**Background**

A car maker supplies a spare wheel with one model line and needs a scissor jack to go with it. The driver, often without practice, changes a wheel at the roadside on firm, level ground. The jack lies in the boot for years and may be used only a few times.

**Goals**

- Lift and hold 8 kN at the sill, from 200 mm above the ground to full height.
- Reach at least 310 mm.
- Need no more than 150 N of hand force at that load.
- Go from closed to full height in at most 110 turns.
- Hold the car at any height with the hand off the crank.
- Close again when cranked back without a load.
- Keep the unloaded top within 3° of level over the whole stroke.

**Constraints**

- Closed size: at most 440 mm long, 95 mm wide and 110 mm high.
- Mass: at most 2.4 kg.
- Sill: a seam hangs from it and runs across the jack's length. It needs a clear gap 18 mm wide and 18 mm deep. The load must go into the flat sill beside it, within 30 mm of the seam's middle on either side.
- Crank: it belongs to the car's tool kit, with a 150 mm throw and a hook of 10 mm bar. The hook needs a hole of 12 to 16 mm in a ring whose section is no more than 8 mm.
- Environment: -30 to 70 °C, damp, road salt and grit. The jack must still work after ten years in the boot.
- Volume: 200,000 a year.
- Cost: at most 7 euros ex works, finished and packed.
- Maker: a car-parts metalworks with machining, welding, press, tube, cold-forming, heat-treatment and coating shops. Regular suppliers provide castings, forgings, powder-metal parts, plastic mouldings, springs, bearings and fasteners.

# The design

**Geometry and loads**

1. **Arms of 150 mm, swinging from 6.5° to 70°.** The saddle's top stands at 64.5 mm + 300 mm × sin a, where a is the arm angle. This gives 98.5 mm closed and 346.6 mm raised. At the same angles, 131 mm arms only just reach 310 mm, and 171 mm arms use up the 440 mm of length. I stay between them. Going on from 70° to 80° would add only 13 mm.

2. **Size for 8 kN from 180 mm up.** This leaves a margin below the 200 mm asked. The screw's pull is W / tan a, so 8 kN at 180 mm (22.6°) gives 19.2 kN. Lower down, the hand sets the limit. Its 150 N on 150 mm is 22.5 Nm, and thread and bearing take about 1.06 Nm per kN, so the pull ends near 21 kN. At 8 kN that occurs at about 21°, where each arm carries 8 / (2 sin 21°) = 11.2 kN. I check the load path at these two forces.

**A screw that one hand can turn**

3. **One nut and a rolling thrust bearing.** At 8 kN and 200 mm the pull is 15.8 kN. With a friction of 0.12, the thread takes 15.9 Nm.
   - Right- and left-hand nuts at the two elbows would halve the turns, but both threads rub: 31.9 Nm, or 213 N at the crank.
   - One nut with a plain collar of 8 mm mean radius adds 15.2 Nm and needs 207 N.
   - A needle bearing keeps the force near 112 N. I buy AXK 1226 with its two washers, rated at about 30 kN static.

4. **Thread Tr 12 x 2, single start.** The elbows close by 196 mm, which is 98 turns. A 1.5 mm pitch would take 131. A 3 mm pitch is quicker, but stops locking below a friction of 0.088; the 2 mm pitch locks down to 0.056. At 21 kN the 9.5 mm core sees 296 MPa in tension and 126 MPa in torsion, together about 370 MPa. Cold-worked 16MnCr5 yields near 600 MPa, so the screw needs no hardening.

**Keeping the saddle level**

5. **Two pivots at each end, 31 mm apart, with toothed arms.** With a single pivot at the base and one at the saddle, the whole diamond could fall sideways. Two pivots alone still let it sway. Teeth on the arms' inner ends force equal angles. They are cut in the arm walls themselves, three on each wall, at a pitch radius of 15.5 mm. Separate gears would add pieces and cost.

6. **One arm shape serves left and right.** The teeth of its two walls are half a pitch apart, so an arm turned end for end meshes with its twin. That means two arm dies instead of four, which the price calls for.

**Nesting flat**

7. **Channels inside channels.** Upper arms are 28 mm wide, lower arms 33.6 mm and the base 39.2 mm, with 0.3 mm between faces. The upper arms' ears have a 14 mm radius and clear the lower arms' inside bends by 0.18 mm; at 14.5 mm they would touch.

8. **Sheet of S355, but boron steel for the arms.** Arms and base are 2.5 mm thick and the saddle is 3 mm. Where a rivet's 8 mm tail bears on the base, 5.6 kN / (8 × 2.5) gives 280 MPa, too much for S235. The neck of a lower arm sees about 180 MPa at its free edge, bending included. Beyond the neck, that edge is flared outward to stiffen it. A car leans as it rises and can put the whole rating on the outer end of one land, 25.5 mm off the middle. The teeth then take an estimated 5.9 kN (8 kN × 25.5 / 31, less the elbows' share), or 6.8 kN square to their 30° flanks, at some heights on a single tooth. In S355 that tooth may yield at 1.7 kN near its tip, and the saddle could tip and drop the car. The arms are therefore 30MnB5, with the teeth hardened to a yield near 1300 MPa: 1.7 × 1300 / 355 = 6.2 kN, which is still too little. The same load adds about 130 MPa in the neck, so I order the sheet with a yield of at least 350 MPa before hardening.

9. **Feet spread from a narrow waist.** The base is 124 mm long and 84 mm wide at the feet, while its walls stay close to the arms at the rivets.

10. **Saddle with two lands.** It is 51 mm long, with a slot 20 mm wide and 20 mm deep. The lands carry the sill, and an 8 mm lip beside the slot stiffens each one.

**Elbows that let the screw through**

11. **Cross-drilled 19.5 mm trunnion pins.** The screw passes through a 12.5 mm hole in each and so keeps it in place. At 21 kN the section at the hole bends to about 540 MPa. The pins are therefore 23MnB4, quenched and tempered to class 8.8, which yields at 640 MPa.

12. **Thrust block and nut.** A hollow-backed block spreads the bearing's load onto one pin. The nut holds the other pin and has 12 working turns: 21 kN / (12 × π × 11 × 1 mm) = 51 MPa on the flanks.

13. **Stops on the screw.** A washer under the spun tip ends closing. A sleeve on the screw ends lifting, and also pushes the eye-side pin outward when the empty jack is cranked back.

**Making 200,000 a year**

- **Arms:** progressive dies. The shape needs one sheet thickness, rounded tooth corners and pilot holes in the web. 30MnB5 bends less willingly than S355, so the 3 mm bends, and the 2 mm bends of the lower arms' flares, need a press trial. After forming, the teeth are induction hardened to 3 mm below their roots, where they bend hardest, and tempered at 200 °C, then the arms are painted.
- **Base:** blanked, formed, trimmed, then pierced through both walls so that the holes line up.
- **Saddle:** progressive die, then press. A bridge between the lands holds them apart during the bend and is sheared out afterwards.
- **Rivets and pins:** cold headed in 23MnB4. Rivets stay soft for spinning; pins are cross drilled and hardened.
- **Screw:** cold headed, thread rolled on 10.85 mm. The thread is no larger than the journal, so the bearing slides over it.
- **Nut:** drop forged in C45 with 5° draft, drilled and tapped.
- **Thrust block:** sintered steel, pressed along the screw's axis.
- **Eye:** punched from 6 mm S355 and butt welded to the flange.
- **Sleeve:** sawn from S235 tube and swaged at assembly.
- **Bought:** needle bearing with washers, and an ISO 7089 M8 stop washer.
- **Finish:** paint on arms, base, saddle, rivets and pins; zinc on the nut; phosphate and grease on the screw.

**Order of assembly**

1. Mesh the lower arms at equal angles in the base, insert the rivets and spin their tails.
2. Join the upper arms and saddle in the same way. One tooth of error tilts the saddle.
3. Lay in the sleeve and nest the upper half into the lower.
4. Set the nut between its ears and push in both trunnion pins.
5. Weld the eye to the screw, then slide bearing and thrust block up to the flange.
6. Grease the screw, pass it through the eye-side pin and sleeve, and run it through the nut.
7. Fit the stop washer and spin the tip.
8. Raise the jack half way and swage the sleeve.

**Check against the brief**

- **8 kN from 200 mm to full height:** missed by hand calculation on one land, to be tested on both. With the whole rating at the end of one land, a hardened tooth holds about 6.2 kN and sees 6.8 kN. That part could drop the car, so the arms need thicker sheet or the saddle shorter lands. Before release the jack must then be proved with 8 kN on either land alone over the whole working height, and again at -30 °C, where hard teeth are most brittle. The other sections worked above hold by hand calculation, but the saddle's lands and the mouth of the nut's thread need a proof load.
- **Height of 310 mm:** met, 346.6 mm.
- **Hand force of 150 N:** met by calculation, about 112 N at 200 mm and less above.
- **110 turns:** met, 98.
- **Holds with the hand off:** met by calculation, down to a friction of 0.056, against the 0.12 assumed.
- **Closes without load:** met by the sleeve.
- **Saddle within 3°:** to be tested; I estimate about 1.5° from play and backlash.
- **Closed size:** met, 398 × 84 × 98.5 mm of the 440 × 95 × 110 mm allowed.
- **Mass of 2.4 kg:** met, 2.12 kg.
- **Seam and sill:** met, with a 20 × 20 mm slot for the 18 × 18 mm gap, and lands ending 25.5 mm from the middle, inside the 30 mm.
- **Crank hook:** met, 14 mm hole (12 to 16 mm) and 6 mm ring section (at most 8 mm).
- **Temperature, and corrosion and grit over ten years:** to be tested.
- **Volume of 200,000:** the processes suit it; line rate to be tested.
- **Cost of 7 euros:** not costed; piece prices and shop times must be added up before release. Shared arms, teeth punched in the sheet and a rolled thread serve it; the arms' boron steel and hardened teeth add to it.

**Still open**
- Under the full load, the edges of the lands and the mouth of the nut's thread may take a small local set. If the proof load leaves one, the saddle needs thicker sheet or the nut a harder steel.
- Cranked hard into the upper stop, the sleeve sees about 230 MPa, with almost no margin in S235. It needs a stronger tube, such as E355.
- The lower arms' flares end at a lanced slit, which is a notch in a stressed edge. The slit must end in a punched round hole, and the stress there has to be worked out.

design.py (build123d, millimetres) builds the pieces and their assembly, and ends with product, the parts list, where each made piece names the folder of its shop programs. Its other words: bodies: what moves as one, the first standing still; joins: how the copies of a body hold; joints: a tree, each at 0 in the pose drawn; stops: copies that meet at the end of a range; loops: pins that close a linkage; couples: gears, screws, belts and cables; order: each copy with the way it comes from, and how far; show: about six seconds of the product at work; set: formed after fitting; carries: the load of its use; yearly: how many are made in a year; spec: the ratings, loads, sizes and flows of such a product.

FILE: design.py
"""Scissor jack for a car, 800 kg, drawn closed."""
from math import acos, cos, degrees, radians, sin, sqrt, tan

from build123d import *


# Linkage
ARM = 150  # pivot to elbow
CLOSED = 6.5  # the arms' angle when closed
PIVOT_X = 15.5  # half the rivet spacing, and the pitch radius of the teeth
PIVOT_Z = 22.5
SIDE_PLAY = 0.3  # between painted walls
ELBOW_X = PIVOT_X + ARM * cos(radians(CLOSED))
ELBOW_Z = PIVOT_Z + ARM * sin(radians(CLOSED))
SADDLE_Z = 2 * ELBOW_Z - PIVOT_Z

# Arms
ARM_T, ARM_BEND = 2.5, 3  # one bend radius from end to end
UPPER_W = 28
LOWER_W = UPPER_W + 2 * (SIDE_PLAY + ARM_T)
WEB_Z, WEB_START = -14.5, -8  # the web's back and inner end, from the pivot
WALL_Z = WEB_Z + ARM_T + ARM_BEND  # where the flat of a wall begins
TAPER = 1.6  # the line of the pivots against the web
EAR = Vector(ARM, 0).rotate(Axis.Z, TAPER)
EAR_R = 14.5
UPPER_EAR_R = 14  # swings clear of the lower arm's bends and of the bearing
EAR_FOOT = EAR.X + sqrt(EAR_R**2 - (EAR.Y - WALL_Z) ** 2)
NECK_Z, STEP_X, STEP = 9.5, 32, 3  # the free edge is cut back beside the teeth
# Where the bends and the web end: they are cut back to clear screw and bearing
UPPER_CUT, LOWER_CUT, NOTCH = (EAR.X, EAR.X - 8), (EAR_FOOT, EAR.X - 6), 4
WEB_HOLE_D, WEB_HOLES = 8, (12, 128)  # the die's pilots
FLARE, FLARE_BEND, FLARE_LEG = 30, 2, 2.6  # the lower arms' stiffened edges
FLARE_L, FLARE_SLOPE = 110, 2.5
FLARE_WAY = Vector(1, 0).rotate(Axis.Z, FLARE_SLOPE)
FLARE_OUT = FLARE_WAY.rotate(Axis.Z, 90)
FLARE_END = Vector(STEP_X, NECK_Z) + FLARE_WAY * FLARE_L
LANCE = 0.1  # the flares end at a lanced slit and not in a blend

# Toothed sectors: three involute teeth of an eight-tooth wheel on each wall
TOOTH_STEP, FIRST_TOOTH = 45, 85
PRESSURE_ANGLE, BACKLASH = 30, 0.3
ROOT_R, TIP_R, CORNER_R = 12, 18.5, 1.2
STUB_R = 17  # the last tooth is short, to pass the bends of base and saddle

# Base
BASE_T, BASE_BEND = 2.5, 4
BASE_L, BASE_H, RIM_H = 124, 35, 7
BASE_W = LOWER_W + 2 * (SIDE_PLAY + BASE_T)  # at the waist
WAIST_X, WAIST_R, FOOT_ANGLE, FOOT_R = 32, 14, 54, 9
CREST_X, CREST_R, RIM_X = 31, 10, 59
PAD_X, PAD_L, PAD_W, PAD_R, PAD_H, PAD_SLOPE = 39, 24, 22, 8, 2, 30  # embosses stiffen the feet

# Saddle
SADDLE_T, SADDLE_BEND = 3, 2.5
SADDLE_L, SADDLE_TOP, SADDLE_SKIRT, SKIRT_R = 51, 42, 9.5, 8
SADDLE_W = UPPER_W + 2 * (SIDE_PLAY + SADDLE_T)
SLOT_W, SLOT_DEPTH, SLOT_R, LAND_R = 20, 20, 3, 6  # takes the sill seam
LAND_LIP = 8
WINDOW_L, WINDOW_TOP = SLOT_W + 3 * SADDLE_T, SADDLE_TOP - LAND_LIP
WINDOW_W = SADDLE_W - 2 * (SADDLE_BEND + SADDLE_T)
SCALLOP, SCALLOP_R = 1.2, 45  # in the outer edge of each land

# Rivets and trunnion pins
RIVET_HEAD_D, RIVET_HEAD_H = 12.5, 3.2
RIVET_HOLE, RIVET_PLAY = 9.5, 0.15
RIVET_D = RIVET_HOLE - RIVET_PLAY
TAIL_HOLE, TAIL_D, TAIL_HEAD_D, TAIL_HEAD_H = 8.2, 8, 12, 2.5  # shouldered tail
HEAD_PLAY = 0.3  # under the domed head, so that the shoulder seats first
BASE_GRIP, SADDLE_GRIP = BASE_W + HEAD_PLAY, SADDLE_W + HEAD_PLAY
PIN_D, PIN_PROUD, PIN_R = 19.5, 4, 0.8  # a plain pin that stands out of both ears; the screw through it keeps it in place
PIN_L = LOWER_W + 2 * PIN_PROUD
PIN_HOLE, SCREW_HOLE = 19.7, 12.5

# Lead screw. Its thread is Tr 12 x 2 (ISO 2904); rolls and tap list it as a plain 12 x 2
THREAD_D, LEAD, TURNS = 12, 2, 98  # right hand; at a lead angle of 3.3 degrees it locks down to a friction of 0.056
TRAVEL = LEAD * TURNS
BAR_D = 10.85  # holds the metal of the rolled Tr profile
JOURNAL_L = 40  # as thick as the thread
FLANGE_D, FLANGE_T = 20, 4
EYE_D, EYE_BORE, EYE_T, EYE_ROLL = 26, 14, 6, 45
NECK_W, NECK_R = 14, 3  # the eye's foot is welded to the flange and not forged from it
TIP_D, TIP_HEAD_D, TIP_HEAD_H = 8.2, 11.5, 2.2
WASHER_D, WASHER_HOLE, WASHER_T = 16, 8.4, 1.6  # ISO 7089 M8
# The sleeve stops the nut at full height, and pushes the eye's trunnion back when the empty jack closes
SLEEVE_D, SLEEVE_T, SWAGE_L, END_PLAY = 16, 1.5, 12, 0.5
SWAGE_D = 14.6  # the swaging dies close to this, and press the wall into the thread's grooves

# Nut, thrust block and bearing
INSIDE_W = UPPER_W - 2 * ARM_T
NUT_W = INSIDE_W - 2  # leaves room for the forging's flash and mismatch
CHEEK_D, CHEEK_Y, BARREL_D, BARREL_Y = 28, 7.5, 26, 6.5
BOSS_D, NUT_OUT = 17.5, 14
DRAFT, FORGE_R = 5, 1.5
TUBE_ROOT_D, TUBE_D, NUT_IN = 25, 19, 34  # threaded tube, pointing inward; it flares into the spool to spread the pull
BLOCK_W, BLOCK_BORE, BLOCK_BACK = INSIDE_W - 2 * SIDE_PLAY, 12.2, 6
SEAT_X = EAR_R + SIDE_PLAY  # from the pin to the bearing, which clears the ears
BEARING_D, BEARING_BORE = 26, 12
RACE_T, NEEDLE_D, BACKING_T = 1, 2, 2.75  # AS 1226, AXK 1226 and LS 1226; their bores are E12 or wider, and slip over the thread
BEARING_H = RACE_T + NEEDLE_D + BACKING_T

# Along the screw, from the face of its flange
SCREW_X = ELBOW_X + SEAT_X + BEARING_H
THREAD_START = -(SCREW_X + ELBOW_X + NUT_OUT)
SLEEVE_START = THREAD_START + NUT_OUT + NUT_IN + TRAVEL
SLEEVE_L = -SLEEVE_START - (BEARING_H + SEAT_X + PIN_D / 2 + END_PLAY)
THREAD_END = SLEEVE_START + SWAGE_L

ON_FACE = (Align.CENTER, Align.CENTER, Align.MIN)


def channel(width, height, t, bend):
    """Section of a U that stands on its back."""
    with BuildSketch() as section:
        with Locations((0, height)):
            RectangleRounded(width, 2 * height, bend + t)
            RectangleRounded(width - 2 * t, 2 * (height - t), bend, mode=Mode.SUBTRACT)
            Rectangle(width, height, align=(Align.CENTER, Align.MIN), mode=Mode.SUBTRACT)
    return section.sketch


def lip(t, bend, angle, leg):
    """Section of a lip: the sheet arrives along +y between x = -t and 0, and turns toward +x."""
    with BuildSketch() as section:
        with BuildLine():
            inner = CenterArc((bend, 0), bend, 180, -angle)
            outer = CenterArc((bend, 0), bend + t, 180, -angle)
            Polyline(inner @ 1, inner @ 1 + (inner % 1) * leg, outer @ 1 + (outer % 1) * leg, outer @ 1)
            Line(inner @ 0, outer @ 0)
        make_face()
    return section.sketch


def tooth(tip_r):
    """One involute tooth along +x; it keeps its full width down to the root."""
    base_r = PIVOT_X * cos(radians(PRESSURE_ANGLE))

    def involute(r):
        return degrees(tan(acos(base_r / r)) - acos(base_r / r))

    half = TOOTH_STEP / 4 - degrees(BACKLASH / 4 / PIVOT_X) + involute(PIVOT_X)
    flank = [Vector(r, 0).rotate(Axis.Z, half - involute(r)) for r in (base_r, PIVOT_X, tip_r)]
    with BuildSketch() as profile:
        with BuildLine():
            Polyline((0, 0), (0, flank[0].Y), flank[0])
            ThreePointArc(*flank)
            Line(flank[2], (flank[2].X, 0))
            mirror(about=Plane.XZ)
        make_face()
    return profile.sketch


def arm_wall(side, flared):
    """A side wall, from its sector to its ear. The two sides' teeth are half a pitch apart, so two like arms mesh."""
    first, last_r = (FIRST_TOOTH, TIP_R) if side < 0 else (FIRST_TOOTH + TOOTH_STEP / 2, STUB_R)
    ear_r = EAR_R if flared else UPPER_EAR_R
    shoulder = [FLARE_END + FLARE_OUT * (EAR.Y + EAR_R - FLARE_END.Y), FLARE_END] if flared else [(STEP_X + STEP, NECK_Z + STEP)]
    with BuildSketch() as wall:
        Polygon((WEB_START, WEB_Z), (EAR.X, WEB_Z), (EAR.X, EAR.Y + ear_r), *shoulder,
                (STEP_X, NECK_Z), (0, NECK_Z), (WEB_START, 0), align=None)
        Circle(ROOT_R)
        for n, tip_r in enumerate((TIP_R, TIP_R, last_r)):
            add(tooth(tip_r), rotation=first + n * TOOTH_STEP)
        corners = [v for v in wall.vertices() if round(Vector(v).length, 1) in (ROOT_R, STUB_R, TIP_R)]
        fillet(corners, CORNER_R)
        if not flared:
            fillet(wall.vertices().filter_by_position(Axis.X, STEP_X, STEP_X + STEP), STEP)
        with Locations(EAR):
            Circle(ear_r)
            Circle(PIN_HOLE / 2, mode=Mode.SUBTRACT)
        Circle(RIVET_HOLE / 2, mode=Mode.SUBTRACT)
        split(bisect_by=Plane.ZX.offset(WALL_Z))
    return wall.sketch


def arm(width, cut, flared):
    """A channel about its pivot, open toward +z."""
    flat, (bend_end, web_end) = width / 2 - ARM_T - ARM_BEND, cut
    with BuildPart() as part:
        with BuildSketch(Plane.YZ.offset(WEB_START)):
            with Locations((0, WEB_Z)):
                add(channel(width, -WEB_Z, ARM_T, ARM_BEND))
        extrude(amount=bend_end - WEB_START)
        split(bisect_by=Plane.XY.offset(WALL_Z), keep=Keep.BOTTOM)
        # The cut edge winds through each bend, from the web's notch up to the ear.
        size = 2 * (ARM_T + ARM_BEND)
        for side in (-1, 1):
            centre = Vector(web_end, side * flat, WALL_Z)
            square = Face.make_rect(size, size, Plane.YZ).translate(centre + (0, -side * size / 2, -size / 2))
            add(Solid.extrude_linear_with_rotation(square, centre, (bend_end - web_end, 0, 0), side * 90), mode=Mode.SUBTRACT)
        with BuildSketch():
            with BuildLine():
                notch = ThreePointArc((web_end, -flat), (web_end - NOTCH, 0), (web_end, flat))
                Polyline(notch @ 1, (bend_end, flat), (bend_end, -flat), notch @ 0)
            make_face()
            with Locations([(x, 0) for x in WEB_HOLES]):
                Circle(WEB_HOLE_D / 2)
        extrude(amount=-WEB_Z, both=True, mode=Mode.SUBTRACT)
        for side in (-1, 1):
            with BuildSketch(Plane.XZ.offset(-side * width / 2)):
                add(arm_wall(side, flared))
            extrude(amount=ARM_T, dir=(0, -side, 0))
    return part.part


def make_upper_arm():
    return arm(UPPER_W, UPPER_CUT, flared=False)


def make_lower_arm():
    way = FLARE_WAY.rotate(Axis.X, 90)
    with BuildPart() as part:
        with BuildSketch(Plane((STEP_X, LOWER_W / 2, NECK_Z), x_dir=(0, 1, 0), z_dir=way)):
            add(lip(ARM_T, FLARE_BEND, FLARE, FLARE_LEG))
        extrude(amount=FLARE_L - LANCE, dir=way)
        mirror(about=Plane.XZ)
        add(arm(LOWER_W, LOWER_CUT, flared=True))
    return part.part


def base_form(inset, height=BASE_H):
    """The solid that the base's outer skin (inset 0) or inner skin (inset BASE_T) encloses."""
    foot_y = BASE_W / 2 + (BASE_L / 2 - WAIST_X) * tan(radians(FOOT_ANGLE))
    half = [(WAIST_X, -BASE_W / 2), (BASE_L / 2, -foot_y), (BASE_L / 2, foot_y), (WAIST_X, BASE_W / 2)]
    with BuildPart() as form:
        with BuildSketch(Plane.XY.offset(inset)) as plan:
            Polygon(*half, *[(-x, -y) for x, y in half], align=None)
            fillet(plan.vertices().filter_by(lambda v: abs(v.X) > WAIST_X), FOOT_R)
            fillet(plan.vertices().filter_by_position(Axis.X, -WAIST_X, WAIST_X), WAIST_R)
            if inset:
                offset(amount=-inset)
        extrude(amount=height - inset)
        fillet(form.edges().group_by(Axis.Z)[0], BASE_BEND + BASE_T - inset)
        grow = inset * tan(radians(PAD_SLOPE / 2))
        with BuildSketch(Plane.XY.offset(inset)):
            with GridLocations(2 * PAD_X, 0, 2, 1):
                RectangleRounded(PAD_L + 2 * grow, PAD_W + 2 * grow, PAD_R + grow)
        extrude(amount=PAD_H, taper=90 - PAD_SLOPE, mode=Mode.SUBTRACT)
        foot, _, top = form.edges(Select.LAST).group_by(Axis.Z)
        fillet(top, BASE_T + inset)
        fillet(foot, 2 * BASE_T - inset)
    return form.part


def rivet_holes(z, width):
    """The rivets pass the near wall; their shoulders seat on the far wall."""
    with BuildPart() as holes:
        for d, way in ((RIVET_HOLE, 1), (TAIL_HOLE, -1)):
            with BuildSketch(Plane.XZ):
                with Locations((-PIVOT_X, z), (PIVOT_X, z)):
                    Circle(d / 2)
            extrude(amount=way * width / 2)
    return holes.part


def make_base():
    half = [(BASE_L, 0), (BASE_L, RIM_H), (RIM_X, RIM_H), (CREST_X, BASE_H)]
    with BuildPart() as part:
        add(base_form(0))
        add(base_form(BASE_T), mode=Mode.SUBTRACT)
        with BuildSketch(Plane.XZ) as side:
            Polygon(*half, *[(-x, z) for x, z in reversed(half)], align=None)
            fillet(side.vertices().group_by(Axis.Y)[-1], CREST_R)
        extrude(amount=BASE_L, both=True, mode=Mode.INTERSECT)
        add(rivet_holes(PIVOT_Z, BASE_W), mode=Mode.SUBTRACT)
    return part.part


def saddle_form(inset, length=SADDLE_L, skirt=SADDLE_SKIRT):
    """The solid that the saddle's outer skin (inset 0) or inner skin (inset SADDLE_T) encloses."""
    top, slot = SADDLE_TOP - inset, SLOT_W / 2 + inset
    half = [(length / 2, -skirt), (length / 2, top), (slot, top), (slot, top - SLOT_DEPTH)]
    with BuildPart() as form:
        with BuildSketch(Plane.XZ) as side:
            Polygon(*half, *[(-x, z) for x, z in reversed(half)], align=None)
            fillet(side.vertices().group_by(Axis.Y)[1], SLOT_R + inset)
            fillet(side.vertices().group_by(Axis.Y)[-1].sort_by(Axis.X)[1:3], LAND_R - inset)
        extrude(amount=SADDLE_W / 2 - inset, both=True)
        crest = [e for e in form.edges().filter_by(Plane.XZ) if e.bounding_box().min.Z > 0]
        fillet(crest, SADDLE_BEND + SADDLE_T - inset)
    return form.part


def make_saddle():
    """About the middle of its two rivets. The slot is open but for a rim that turns in all round."""
    with BuildPart() as part:
        add(saddle_form(0))
        add(saddle_form(SADDLE_T), mode=Mode.SUBTRACT)
        fillet(part.edges().filter_by(Axis.Y).group_by(Axis.Z)[0], SKIRT_R)
        Box(WINDOW_L, WINDOW_W, WINDOW_TOP, align=ON_FACE, mode=Mode.SUBTRACT)
        with GridLocations(SADDLE_L + 2 * (SCALLOP_R - SCALLOP), 0, 2, 1):
            Hole(SCALLOP_R)
        add(rivet_holes(0, SADDLE_W), mode=Mode.SUBTRACT)
    return part.part


def rivet(grip, wall):
    """Shoulder rivet as set: the domed head stands on z = 0, shoulder and spun tail clamp the far wall."""
    r = RIVET_D / 2
    with BuildPart() as part:
        with BuildSketch(Plane.XZ) as profile:
            with BuildLine():
                dome = TangentArc((0, RIVET_HEAD_H), (RIVET_HEAD_D / 2, RIVET_HEAD_H / 4), tangent=(1, 0))
                Polyline(dome @ 1, (RIVET_HEAD_D / 2, 0), (r, 0), (r, wall - grip), (TAIL_D / 2, wall - grip), (TAIL_D / 2, -grip),
                         (TAIL_HEAD_D / 2, -grip), (TAIL_HEAD_D / 2, -grip - TAIL_HEAD_H), (0, -grip - TAIL_HEAD_H), dome @ 0)
            make_face()
            fillet(profile.vertices().group_by(Axis.Y)[0].sort_by(Axis.X)[-1], 0.6 * TAIL_HEAD_H)
        revolve(axis=Axis.Z)
    return part.part


def make_base_rivet():
    return rivet(BASE_GRIP, BASE_T)


def make_saddle_rivet():
    return rivet(SADDLE_GRIP, SADDLE_T)


def make_trunnion_pin():
    """Along z; the screw passes along x."""
    with BuildPart() as part:
        Cylinder(PIN_D / 2, PIN_L)
        fillet(part.edges().filter_by(GeomType.CIRCLE), PIN_R)
        with Locations(Plane.YZ):
            Hole(SCREW_HOLE / 2)
    return part.part


def nut_forging():
    """A spool round the trunnion pin (along y), crossed by a tube for the screw (along x); the dies part at z = 0."""
    with BuildPart() as part:
        with BuildSketch() as spool:
            half = [(0, NUT_W), (CHEEK_D / 2, NUT_W), (CHEEK_D / 2, CHEEK_Y), (BARREL_D / 2, BARREL_Y)]
            Polygon(*half, *[(r, -y) for r, y in reversed(half)], align=None)
            fillet(spool.vertices().filter_by_position(Axis.Y, -CHEEK_Y, CHEEK_Y), FORGE_R)
        revolve(axis=Axis.Y)
        with Locations(Plane.YZ):
            Cylinder(BOSS_D / 2, 3 * NUT_OUT)
            Cone(TUBE_ROOT_D / 2, TUBE_D / 2, NUT_IN + 1, align=ON_FACE)
        with BuildSketch():
            with Locations(((NUT_IN - NUT_OUT) / 2, 0)):
                Rectangle(NUT_IN + NUT_OUT, NUT_W)
        extrude(amount=CHEEK_D, both=True, taper=DRAFT, mode=Mode.INTERSECT)
    return part.part


def make_nut():
    with BuildPart() as part:
        add(nut_forging())
        with Locations(Plane.XZ):
            Hole(PIN_HOLE / 2)
        with Locations(Plane.YZ):
            Hole(THREAD_D / 2)
    return part.part


def make_thrust_block():
    """About the trunnion pin (along y): its hollow back lies on the pin, its flat face seats the bearing."""
    with BuildPart() as part:
        with BuildSketch(Plane.YZ.offset(BLOCK_BACK)):
            Circle(BEARING_D / 2)
            Rectangle(BLOCK_W, BEARING_D, mode=Mode.INTERSECT)
            Circle(BLOCK_BORE / 2, mode=Mode.SUBTRACT)
        extrude(amount=SEAT_X - BLOCK_BACK)
        with Locations(Plane.XZ):
            Hole(PIN_D / 2)
    return part.part


def make_bearing_race():
    """The fixed part of the thrust bearing: its thin race and the cage of needles."""
    with BuildPart() as part:
        Cylinder(BEARING_D / 2, RACE_T + NEEDLE_D, align=ON_FACE)
        Hole(BLOCK_BORE / 2)
    return part.part


def make_bearing_washer():
    """The turning race, thick enough to need no backing beyond the flange."""
    with BuildPart() as part:
        with Locations((0, 0, RACE_T + NEEDLE_D)):
            Cylinder(BEARING_D / 2, BACKING_T, align=ON_FACE)
        fillet(part.edges().sort_by(Axis.Z)[-1], 0.6)
        Hole(BEARING_BORE / 2)
    return part.part


def screw_body(tip):
    """The screw before fitting, with a plain tip of that length; the flange bears on x = 0."""
    steps = [(TIP_D, THREAD_START - tip, THREAD_START), (THREAD_D, THREAD_START, THREAD_END),
             (BAR_D, THREAD_END, -JOURNAL_L), (THREAD_D, -JOURNAL_L, 0), (FLANGE_D, 0, FLANGE_T)]
    with BuildPart() as part:
        with BuildSketch():
            Polygon((FLANGE_T, 0), *[(x, d / 2) for d, *ends in steps for x in ends][::-1], (THREAD_START - tip, 0), align=None)
        revolve(axis=Axis.X)
    return part.part


def make_lead_screw():
    """As set: the tip is spun over the stop washer."""
    with BuildPart() as part:
        add(screw_body(WASHER_T))
        with BuildSketch(Plane.YZ.offset(THREAD_START - WASHER_T)):
            Circle(TIP_HEAD_D / 2)
        extrude(amount=-TIP_HEAD_H)
        fillet(part.edges().sort_by(Axis.X)[0], TIP_HEAD_H / 2)
    return part.part


def make_eye():
    """Takes the crank's hook; its foot stands on x = 0."""
    with BuildPart() as part:
        with BuildSketch() as ring:
            Rectangle(EYE_D / 2, NECK_W, align=(Align.MIN, Align.CENTER))
            with Locations((EYE_D / 2, 0)):
                Circle(EYE_D / 2)
                fillet(ring.vertices().group_by(Axis.X)[1], NECK_R)
                Circle(EYE_BORE / 2, mode=Mode.SUBTRACT)
        extrude(amount=EYE_T / 2, both=True)
    return part.part


def make_stop_sleeve():
    """As set: the end at z = 0 is swaged into the last six turns of the thread; that bore is plain, at the major diameter."""
    bore, cone = SLEEVE_D / 2 - SLEEVE_T, SWAGE_L + SLEEVE_T
    with BuildPart() as part:
        with BuildSketch(Plane.XZ):
            Polygon((THREAD_D / 2, 0), (SWAGE_D / 2, 0), (SWAGE_D / 2, SWAGE_L), (SLEEVE_D / 2, cone), (SLEEVE_D / 2, SLEEVE_L),
                    (bore, SLEEVE_L), (bore, cone), (THREAD_D / 2, SWAGE_L), align=None)
        revolve(axis=Axis.Z)
    return part.part


def make_stop_washer():
    with BuildPart() as part:
        Cylinder(WASHER_D / 2, WASHER_T, align=ON_FACE)
        Hole(WASHER_HOLE / 2)
    return part.part

if __name__ == "__main__":
    lower_arm, upper_arm, pin = make_lower_arm(), make_upper_arm(), make_trunnion_pin()
    base_rivet, saddle_rivet = make_base_rivet(), make_saddle_rivet()
    on_pivot = Location((PIVOT_X, 0, 0), (0, TAPER - CLOSED, 0))
    on_block = Location((ELBOW_X + SEAT_X, 0, ELBOW_Z), (0, 90, 0))
    assembly = Compound(children=[
        Location() * make_base(),  # Base-1
        Location((0, 0, PIVOT_Z)) * on_pivot * lower_arm,  # Lower arm-1
        Location((0, 0, PIVOT_Z), (0, 0, 180)) * on_pivot * lower_arm,  # Lower arm-2
        Location((0, 0, SADDLE_Z), (180, 0, 0)) * on_pivot * upper_arm,  # Upper arm-1
        Location((0, 0, SADDLE_Z), (0, 180, 0)) * on_pivot * upper_arm,  # Upper arm-2
        Location((0, 0, SADDLE_Z)) * make_saddle(),  # Saddle-1
        *[Location((x, BASE_W / 2 - BASE_GRIP, PIVOT_Z), (90, 0, 0)) * base_rivet for x in (PIVOT_X, -PIVOT_X)],  # Base rivet
        *[Location((x, SADDLE_W / 2 - SADDLE_GRIP, SADDLE_Z), (90, 0, 0)) * saddle_rivet for x in (PIVOT_X, -PIVOT_X)],  # Saddle rivet
        *[Location((x, 0, ELBOW_Z), (90, 0, 0)) * pin for x in (ELBOW_X, -ELBOW_X)],  # Trunnion pin
        Location((ELBOW_X, 0, ELBOW_Z)) * make_thrust_block(),  # Thrust block-1
        Location((-ELBOW_X, 0, ELBOW_Z)) * make_nut(),  # Nut-1
        on_block * make_bearing_race(),  # Bearing race-1
        on_block * make_bearing_washer(),  # Bearing washer-1
        Location((SCREW_X, 0, ELBOW_Z), (EYE_ROLL, 0, 0)) * make_lead_screw(),  # Lead screw-1
        Location((SCREW_X + FLANGE_T, 0, ELBOW_Z), (EYE_ROLL, 0, 0)) * make_eye(),  # Eye-1
        Location((SCREW_X + SLEEVE_START, 0, ELBOW_Z), (0, 90, 0)) * make_stop_sleeve(),  # Stop sleeve-1
        Location((-ELBOW_X - NUT_OUT, 0, ELBOW_Z), (0, -90, 0)) * make_stop_washer(),  # Stop washer-1
    ])

SHEET = "structural steel S355"  # S355MC, the cold-forming grade that takes these radii
ARM_SHEET = "boron steel 30MnB5"  # the teeth are induction hardened after forming, the rest stays as rolled
BOLT = "bolt steel 23MnB4"
BAR = "case-hardening steel 16MnCr5"  # heads and welds cold; cold work alone lifts its yield to 600 MPa
BLACK, YELLOW_ZINC = "#2b2b2e paint", "#b9a56a zinc"  # painted piece by piece, not as a riveted frame
PHOSPHATE, GREASED = "#716f6e steel", "#4a4644 steel"
BEARING = "needle thrust bearing AXK 1226 with washers AS and LS, 12 x 26 x 5.75"  # 30 kN static, greased
Y = [0, 1, 0]
product = {
    "name": "Scissor jack",
    "yearly": 200000,
    "pieces": {
        "Base": {"folder": "base", "material": SHEET, "finish": BLACK},
        "Lower arm": {"folder": "lower_arm", "material": ARM_SHEET, "finish": BLACK},
        "Upper arm": {"folder": "upper_arm", "material": ARM_SHEET, "finish": BLACK},
        "Saddle": {"folder": "saddle", "material": SHEET, "finish": BLACK},
        "Base rivet": {"folder": "base_rivet", "material": BOLT, "finish": BLACK, "set": True},
        "Saddle rivet": {"folder": "saddle_rivet", "material": BOLT, "finish": BLACK, "set": True},
        "Trunnion pin": {"folder": "trunnion_pin", "material": BOLT, "finish": BLACK},
        "Thrust block": {"folder": "thrust_block", "material": "sintered steel", "finish": "blackened steel"},
        "Nut": {"folder": "nut", "material": "steel C45", "finish": YELLOW_ZINC,
                "threads": [{"male": False, "d": THREAD_D, "pitch": LEAD, "from": [-NUT_OUT, 0, 0], "to": [NUT_IN, 0, 0]}]},
        "Lead screw": {"folder": "lead_screw", "material": BAR, "finish": GREASED, "set": True,
                       "threads": [{"male": True, "d": THREAD_D, "pitch": LEAD, "from": [THREAD_START, 0, 0], "to": [THREAD_END, 0, 0]}]},
        "Eye": {"folder": "eye", "material": SHEET, "finish": PHOSPHATE},
        "Stop sleeve": {"folder": "stop_sleeve", "material": "mild steel S235", "finish": GREASED, "set": True},
        "Stop washer": {"bought": "ISO7089 M8", "finish": YELLOW_ZINC},
        "Bearing race": {"bought": BEARING, "material": "bearing steel 100Cr6", "finish": "blackened steel", "grams": 6},
        "Bearing washer": {"bought": BEARING, "material": "bearing steel 100Cr6", "finish": "blackened steel", "grams": 9},
    },
    "bodies": {
        "base": ["Base-1", "Base rivet-1", "Base rivet-2"],
        "lower right": ["Lower arm-1"],
        "lower left": ["Lower arm-2"],
        "upper right": ["Upper arm-1"],
        "upper left": ["Upper arm-2"],
        "saddle": ["Saddle-1", "Saddle rivet-1", "Saddle rivet-2"],
        "thrust": ["Thrust block-1", "Trunnion pin-1", "Bearing race-1"],
        "nut": ["Nut-1", "Trunnion pin-2"],
        "screw": ["Lead screw-1", "Eye-1", "Stop sleeve-1", "Stop washer-1", "Bearing washer-1"],
    },
    "joins": [
        *[[f"{piece} rivet-{n}", f"{piece}-1", "stake"] for piece in ("Base", "Saddle") for n in (1, 2)],
        ["Lead screw-1", "Stop washer-1", "stake"],
        ["Eye-1", "Lead screw-1", "weld"],  # resistance butt weld over the whole foot
        ["Stop sleeve-1", "Lead screw-1", "crimp"],
    ],
    "joints": [
        # No hinge turns by itself or all round: the screw swings them 64 degrees, the elbows 127
        {"name": "left foot", "type": "hinge", "on": "base", "moves": "lower left", "at": [-PIVOT_X, 0, PIVOT_Z], "axis": Y},
        {"name": "right foot", "type": "hinge", "on": "base", "moves": "lower right", "at": [PIVOT_X, 0, PIVOT_Z], "axis": Y},
        {"name": "left elbow", "type": "hinge", "on": "lower left", "moves": "upper left", "at": [-ELBOW_X, 0, ELBOW_Z], "axis": Y},
        {"name": "left head", "type": "hinge", "on": "upper left", "moves": "saddle", "at": [-PIVOT_X, 0, SADDLE_Z], "axis": Y},
        {"name": "right head", "type": "hinge", "on": "saddle", "moves": "upper right", "at": [PIVOT_X, 0, SADDLE_Z], "axis": Y},
        {"name": "nut swivel", "type": "hinge", "on": "lower left", "moves": "nut", "at": [-ELBOW_X, 0, ELBOW_Z], "axis": Y},
        {"name": "thrust swivel", "type": "hinge", "on": "lower right", "moves": "thrust", "at": [ELBOW_X, 0, ELBOW_Z], "axis": Y},
        # The eye, turned by the 150 mm hook crank of the tool kit, which is no piece here
        {"name": "crank", "type": "screw", "on": "nut", "moves": "screw", "at": [-ELBOW_X, 0, ELBOW_Z], "axis": [-1, 0, 0],
         "pitch": LEAD, "range": [0, 360 * TURNS]},
    ],
    "loops": [
        {"between": ["upper right", "thrust"], "at": [ELBOW_X, 0, ELBOW_Z], "axis": Y},
        {"between": ["screw", "thrust"], "at": [ELBOW_X, 0, ELBOW_Z], "axis": [1, 0, 0]},  # the journal
        {"between": ["screw", "thrust"], "at": [SCREW_X, 0, ELBOW_Z], "axis": [1, 0, 0]},  # the thrust bearing
    ],
    "couples": [
        {"follows": "right foot", "drive": "left foot", "ratio": -1, "between": ["Lower arm-1", "Lower arm-2"]},
        {"follows": "right head", "drive": "left head", "ratio": 1, "between": ["Upper arm-1", "Upper arm-2"]},
    ],
    "stops": [
        {"joint": "crank", "at": 0, "between": ["Stop washer-1", "Nut-1"]},
        {"joint": "crank", "at": 360 * TURNS, "between": ["Stop sleeve-1", "Nut-1"]},
    ],
    "order": [
        {"put": ["Base-1"]},
        {"put": ["Lower arm-1"], "from": [0, 0, 1], "travel": 50},
        {"put": ["Lower arm-2"], "path": [[-12, 0, 0], [0, 0, 50]]},
        {"put": ["Base rivet-1", "Base rivet-2"], "from": [0, -1, 0], "travel": 70},
        {"group": "top", "steps": [
            {"put": ["Saddle-1"]},
            {"put": ["Upper arm-1"], "from": [1, 0, 0], "travel": 40},
            {"put": ["Upper arm-2"], "from": [-1, 0, 0], "travel": 40},
            {"put": ["Saddle rivet-1", "Saddle rivet-2"], "from": [0, -1, 0], "travel": 50},
        ]},
        {"put": ["Stop sleeve-1"], "from": [0, 0, 1], "travel": 30},  # held in line by the fixture
        {"put": ["@top"], "from": [0, 0, 1], "travel": 50},
        {"put": ["Nut-1"], "from": [-1, 0, 0], "travel": 60},
        {"put": ["Trunnion pin-1", "Trunnion pin-2"], "from": [0, -1, 0], "travel": 50},
        {"group": "spindle", "steps": [
            {"put": ["Lead screw-1"]},
            {"put": ["Eye-1"], "from": [1, 0, 0], "travel": 10},
            {"put": ["Bearing washer-1", "Bearing race-1"], "from": [-1, 0, 0], "travel": 380},
            {"put": ["Thrust block-1"], "from": [-1, 0, 0], "travel": 380},
        ]},
        {"put": ["@spindle"], "from": [1, 0, 0], "travel": 380},  # greased; screwed through the nut at the end
        # Then the tip is spun over, and the sleeve is swaged in the open middle of the half raised jack
        {"put": ["Stop washer-1"], "from": [-1, 0, 0], "travel": 20},
    ],
    "spec": {
        "size": [398, 84, 98], "grams": 2120, "use": "car, outdoor", "celsius": [-30, 70],
        "work": [{"drive": "crank", "by": "arm", "out": "left foot", "travel": 63}],
        "loads": [{"joint": "crank", "newton_metres": 22.5}],  # 150 N on the 150 mm crank
    },
    # The rating holds on both lands from 180 mm of height up (19 kN in the screw). Lower down the hand's 150 N gives out
    # first, at 21 kN in the screw; closed, as drawn, the jack passes under the sill unloaded
    "carries": [{"on": ["Saddle-1"], "newtons": 8000}],
    "show": [{"move": {"crank": 360 * TURNS}, "seconds": 4}, {"move": {"crank": 0}, "seconds": 3}],
}
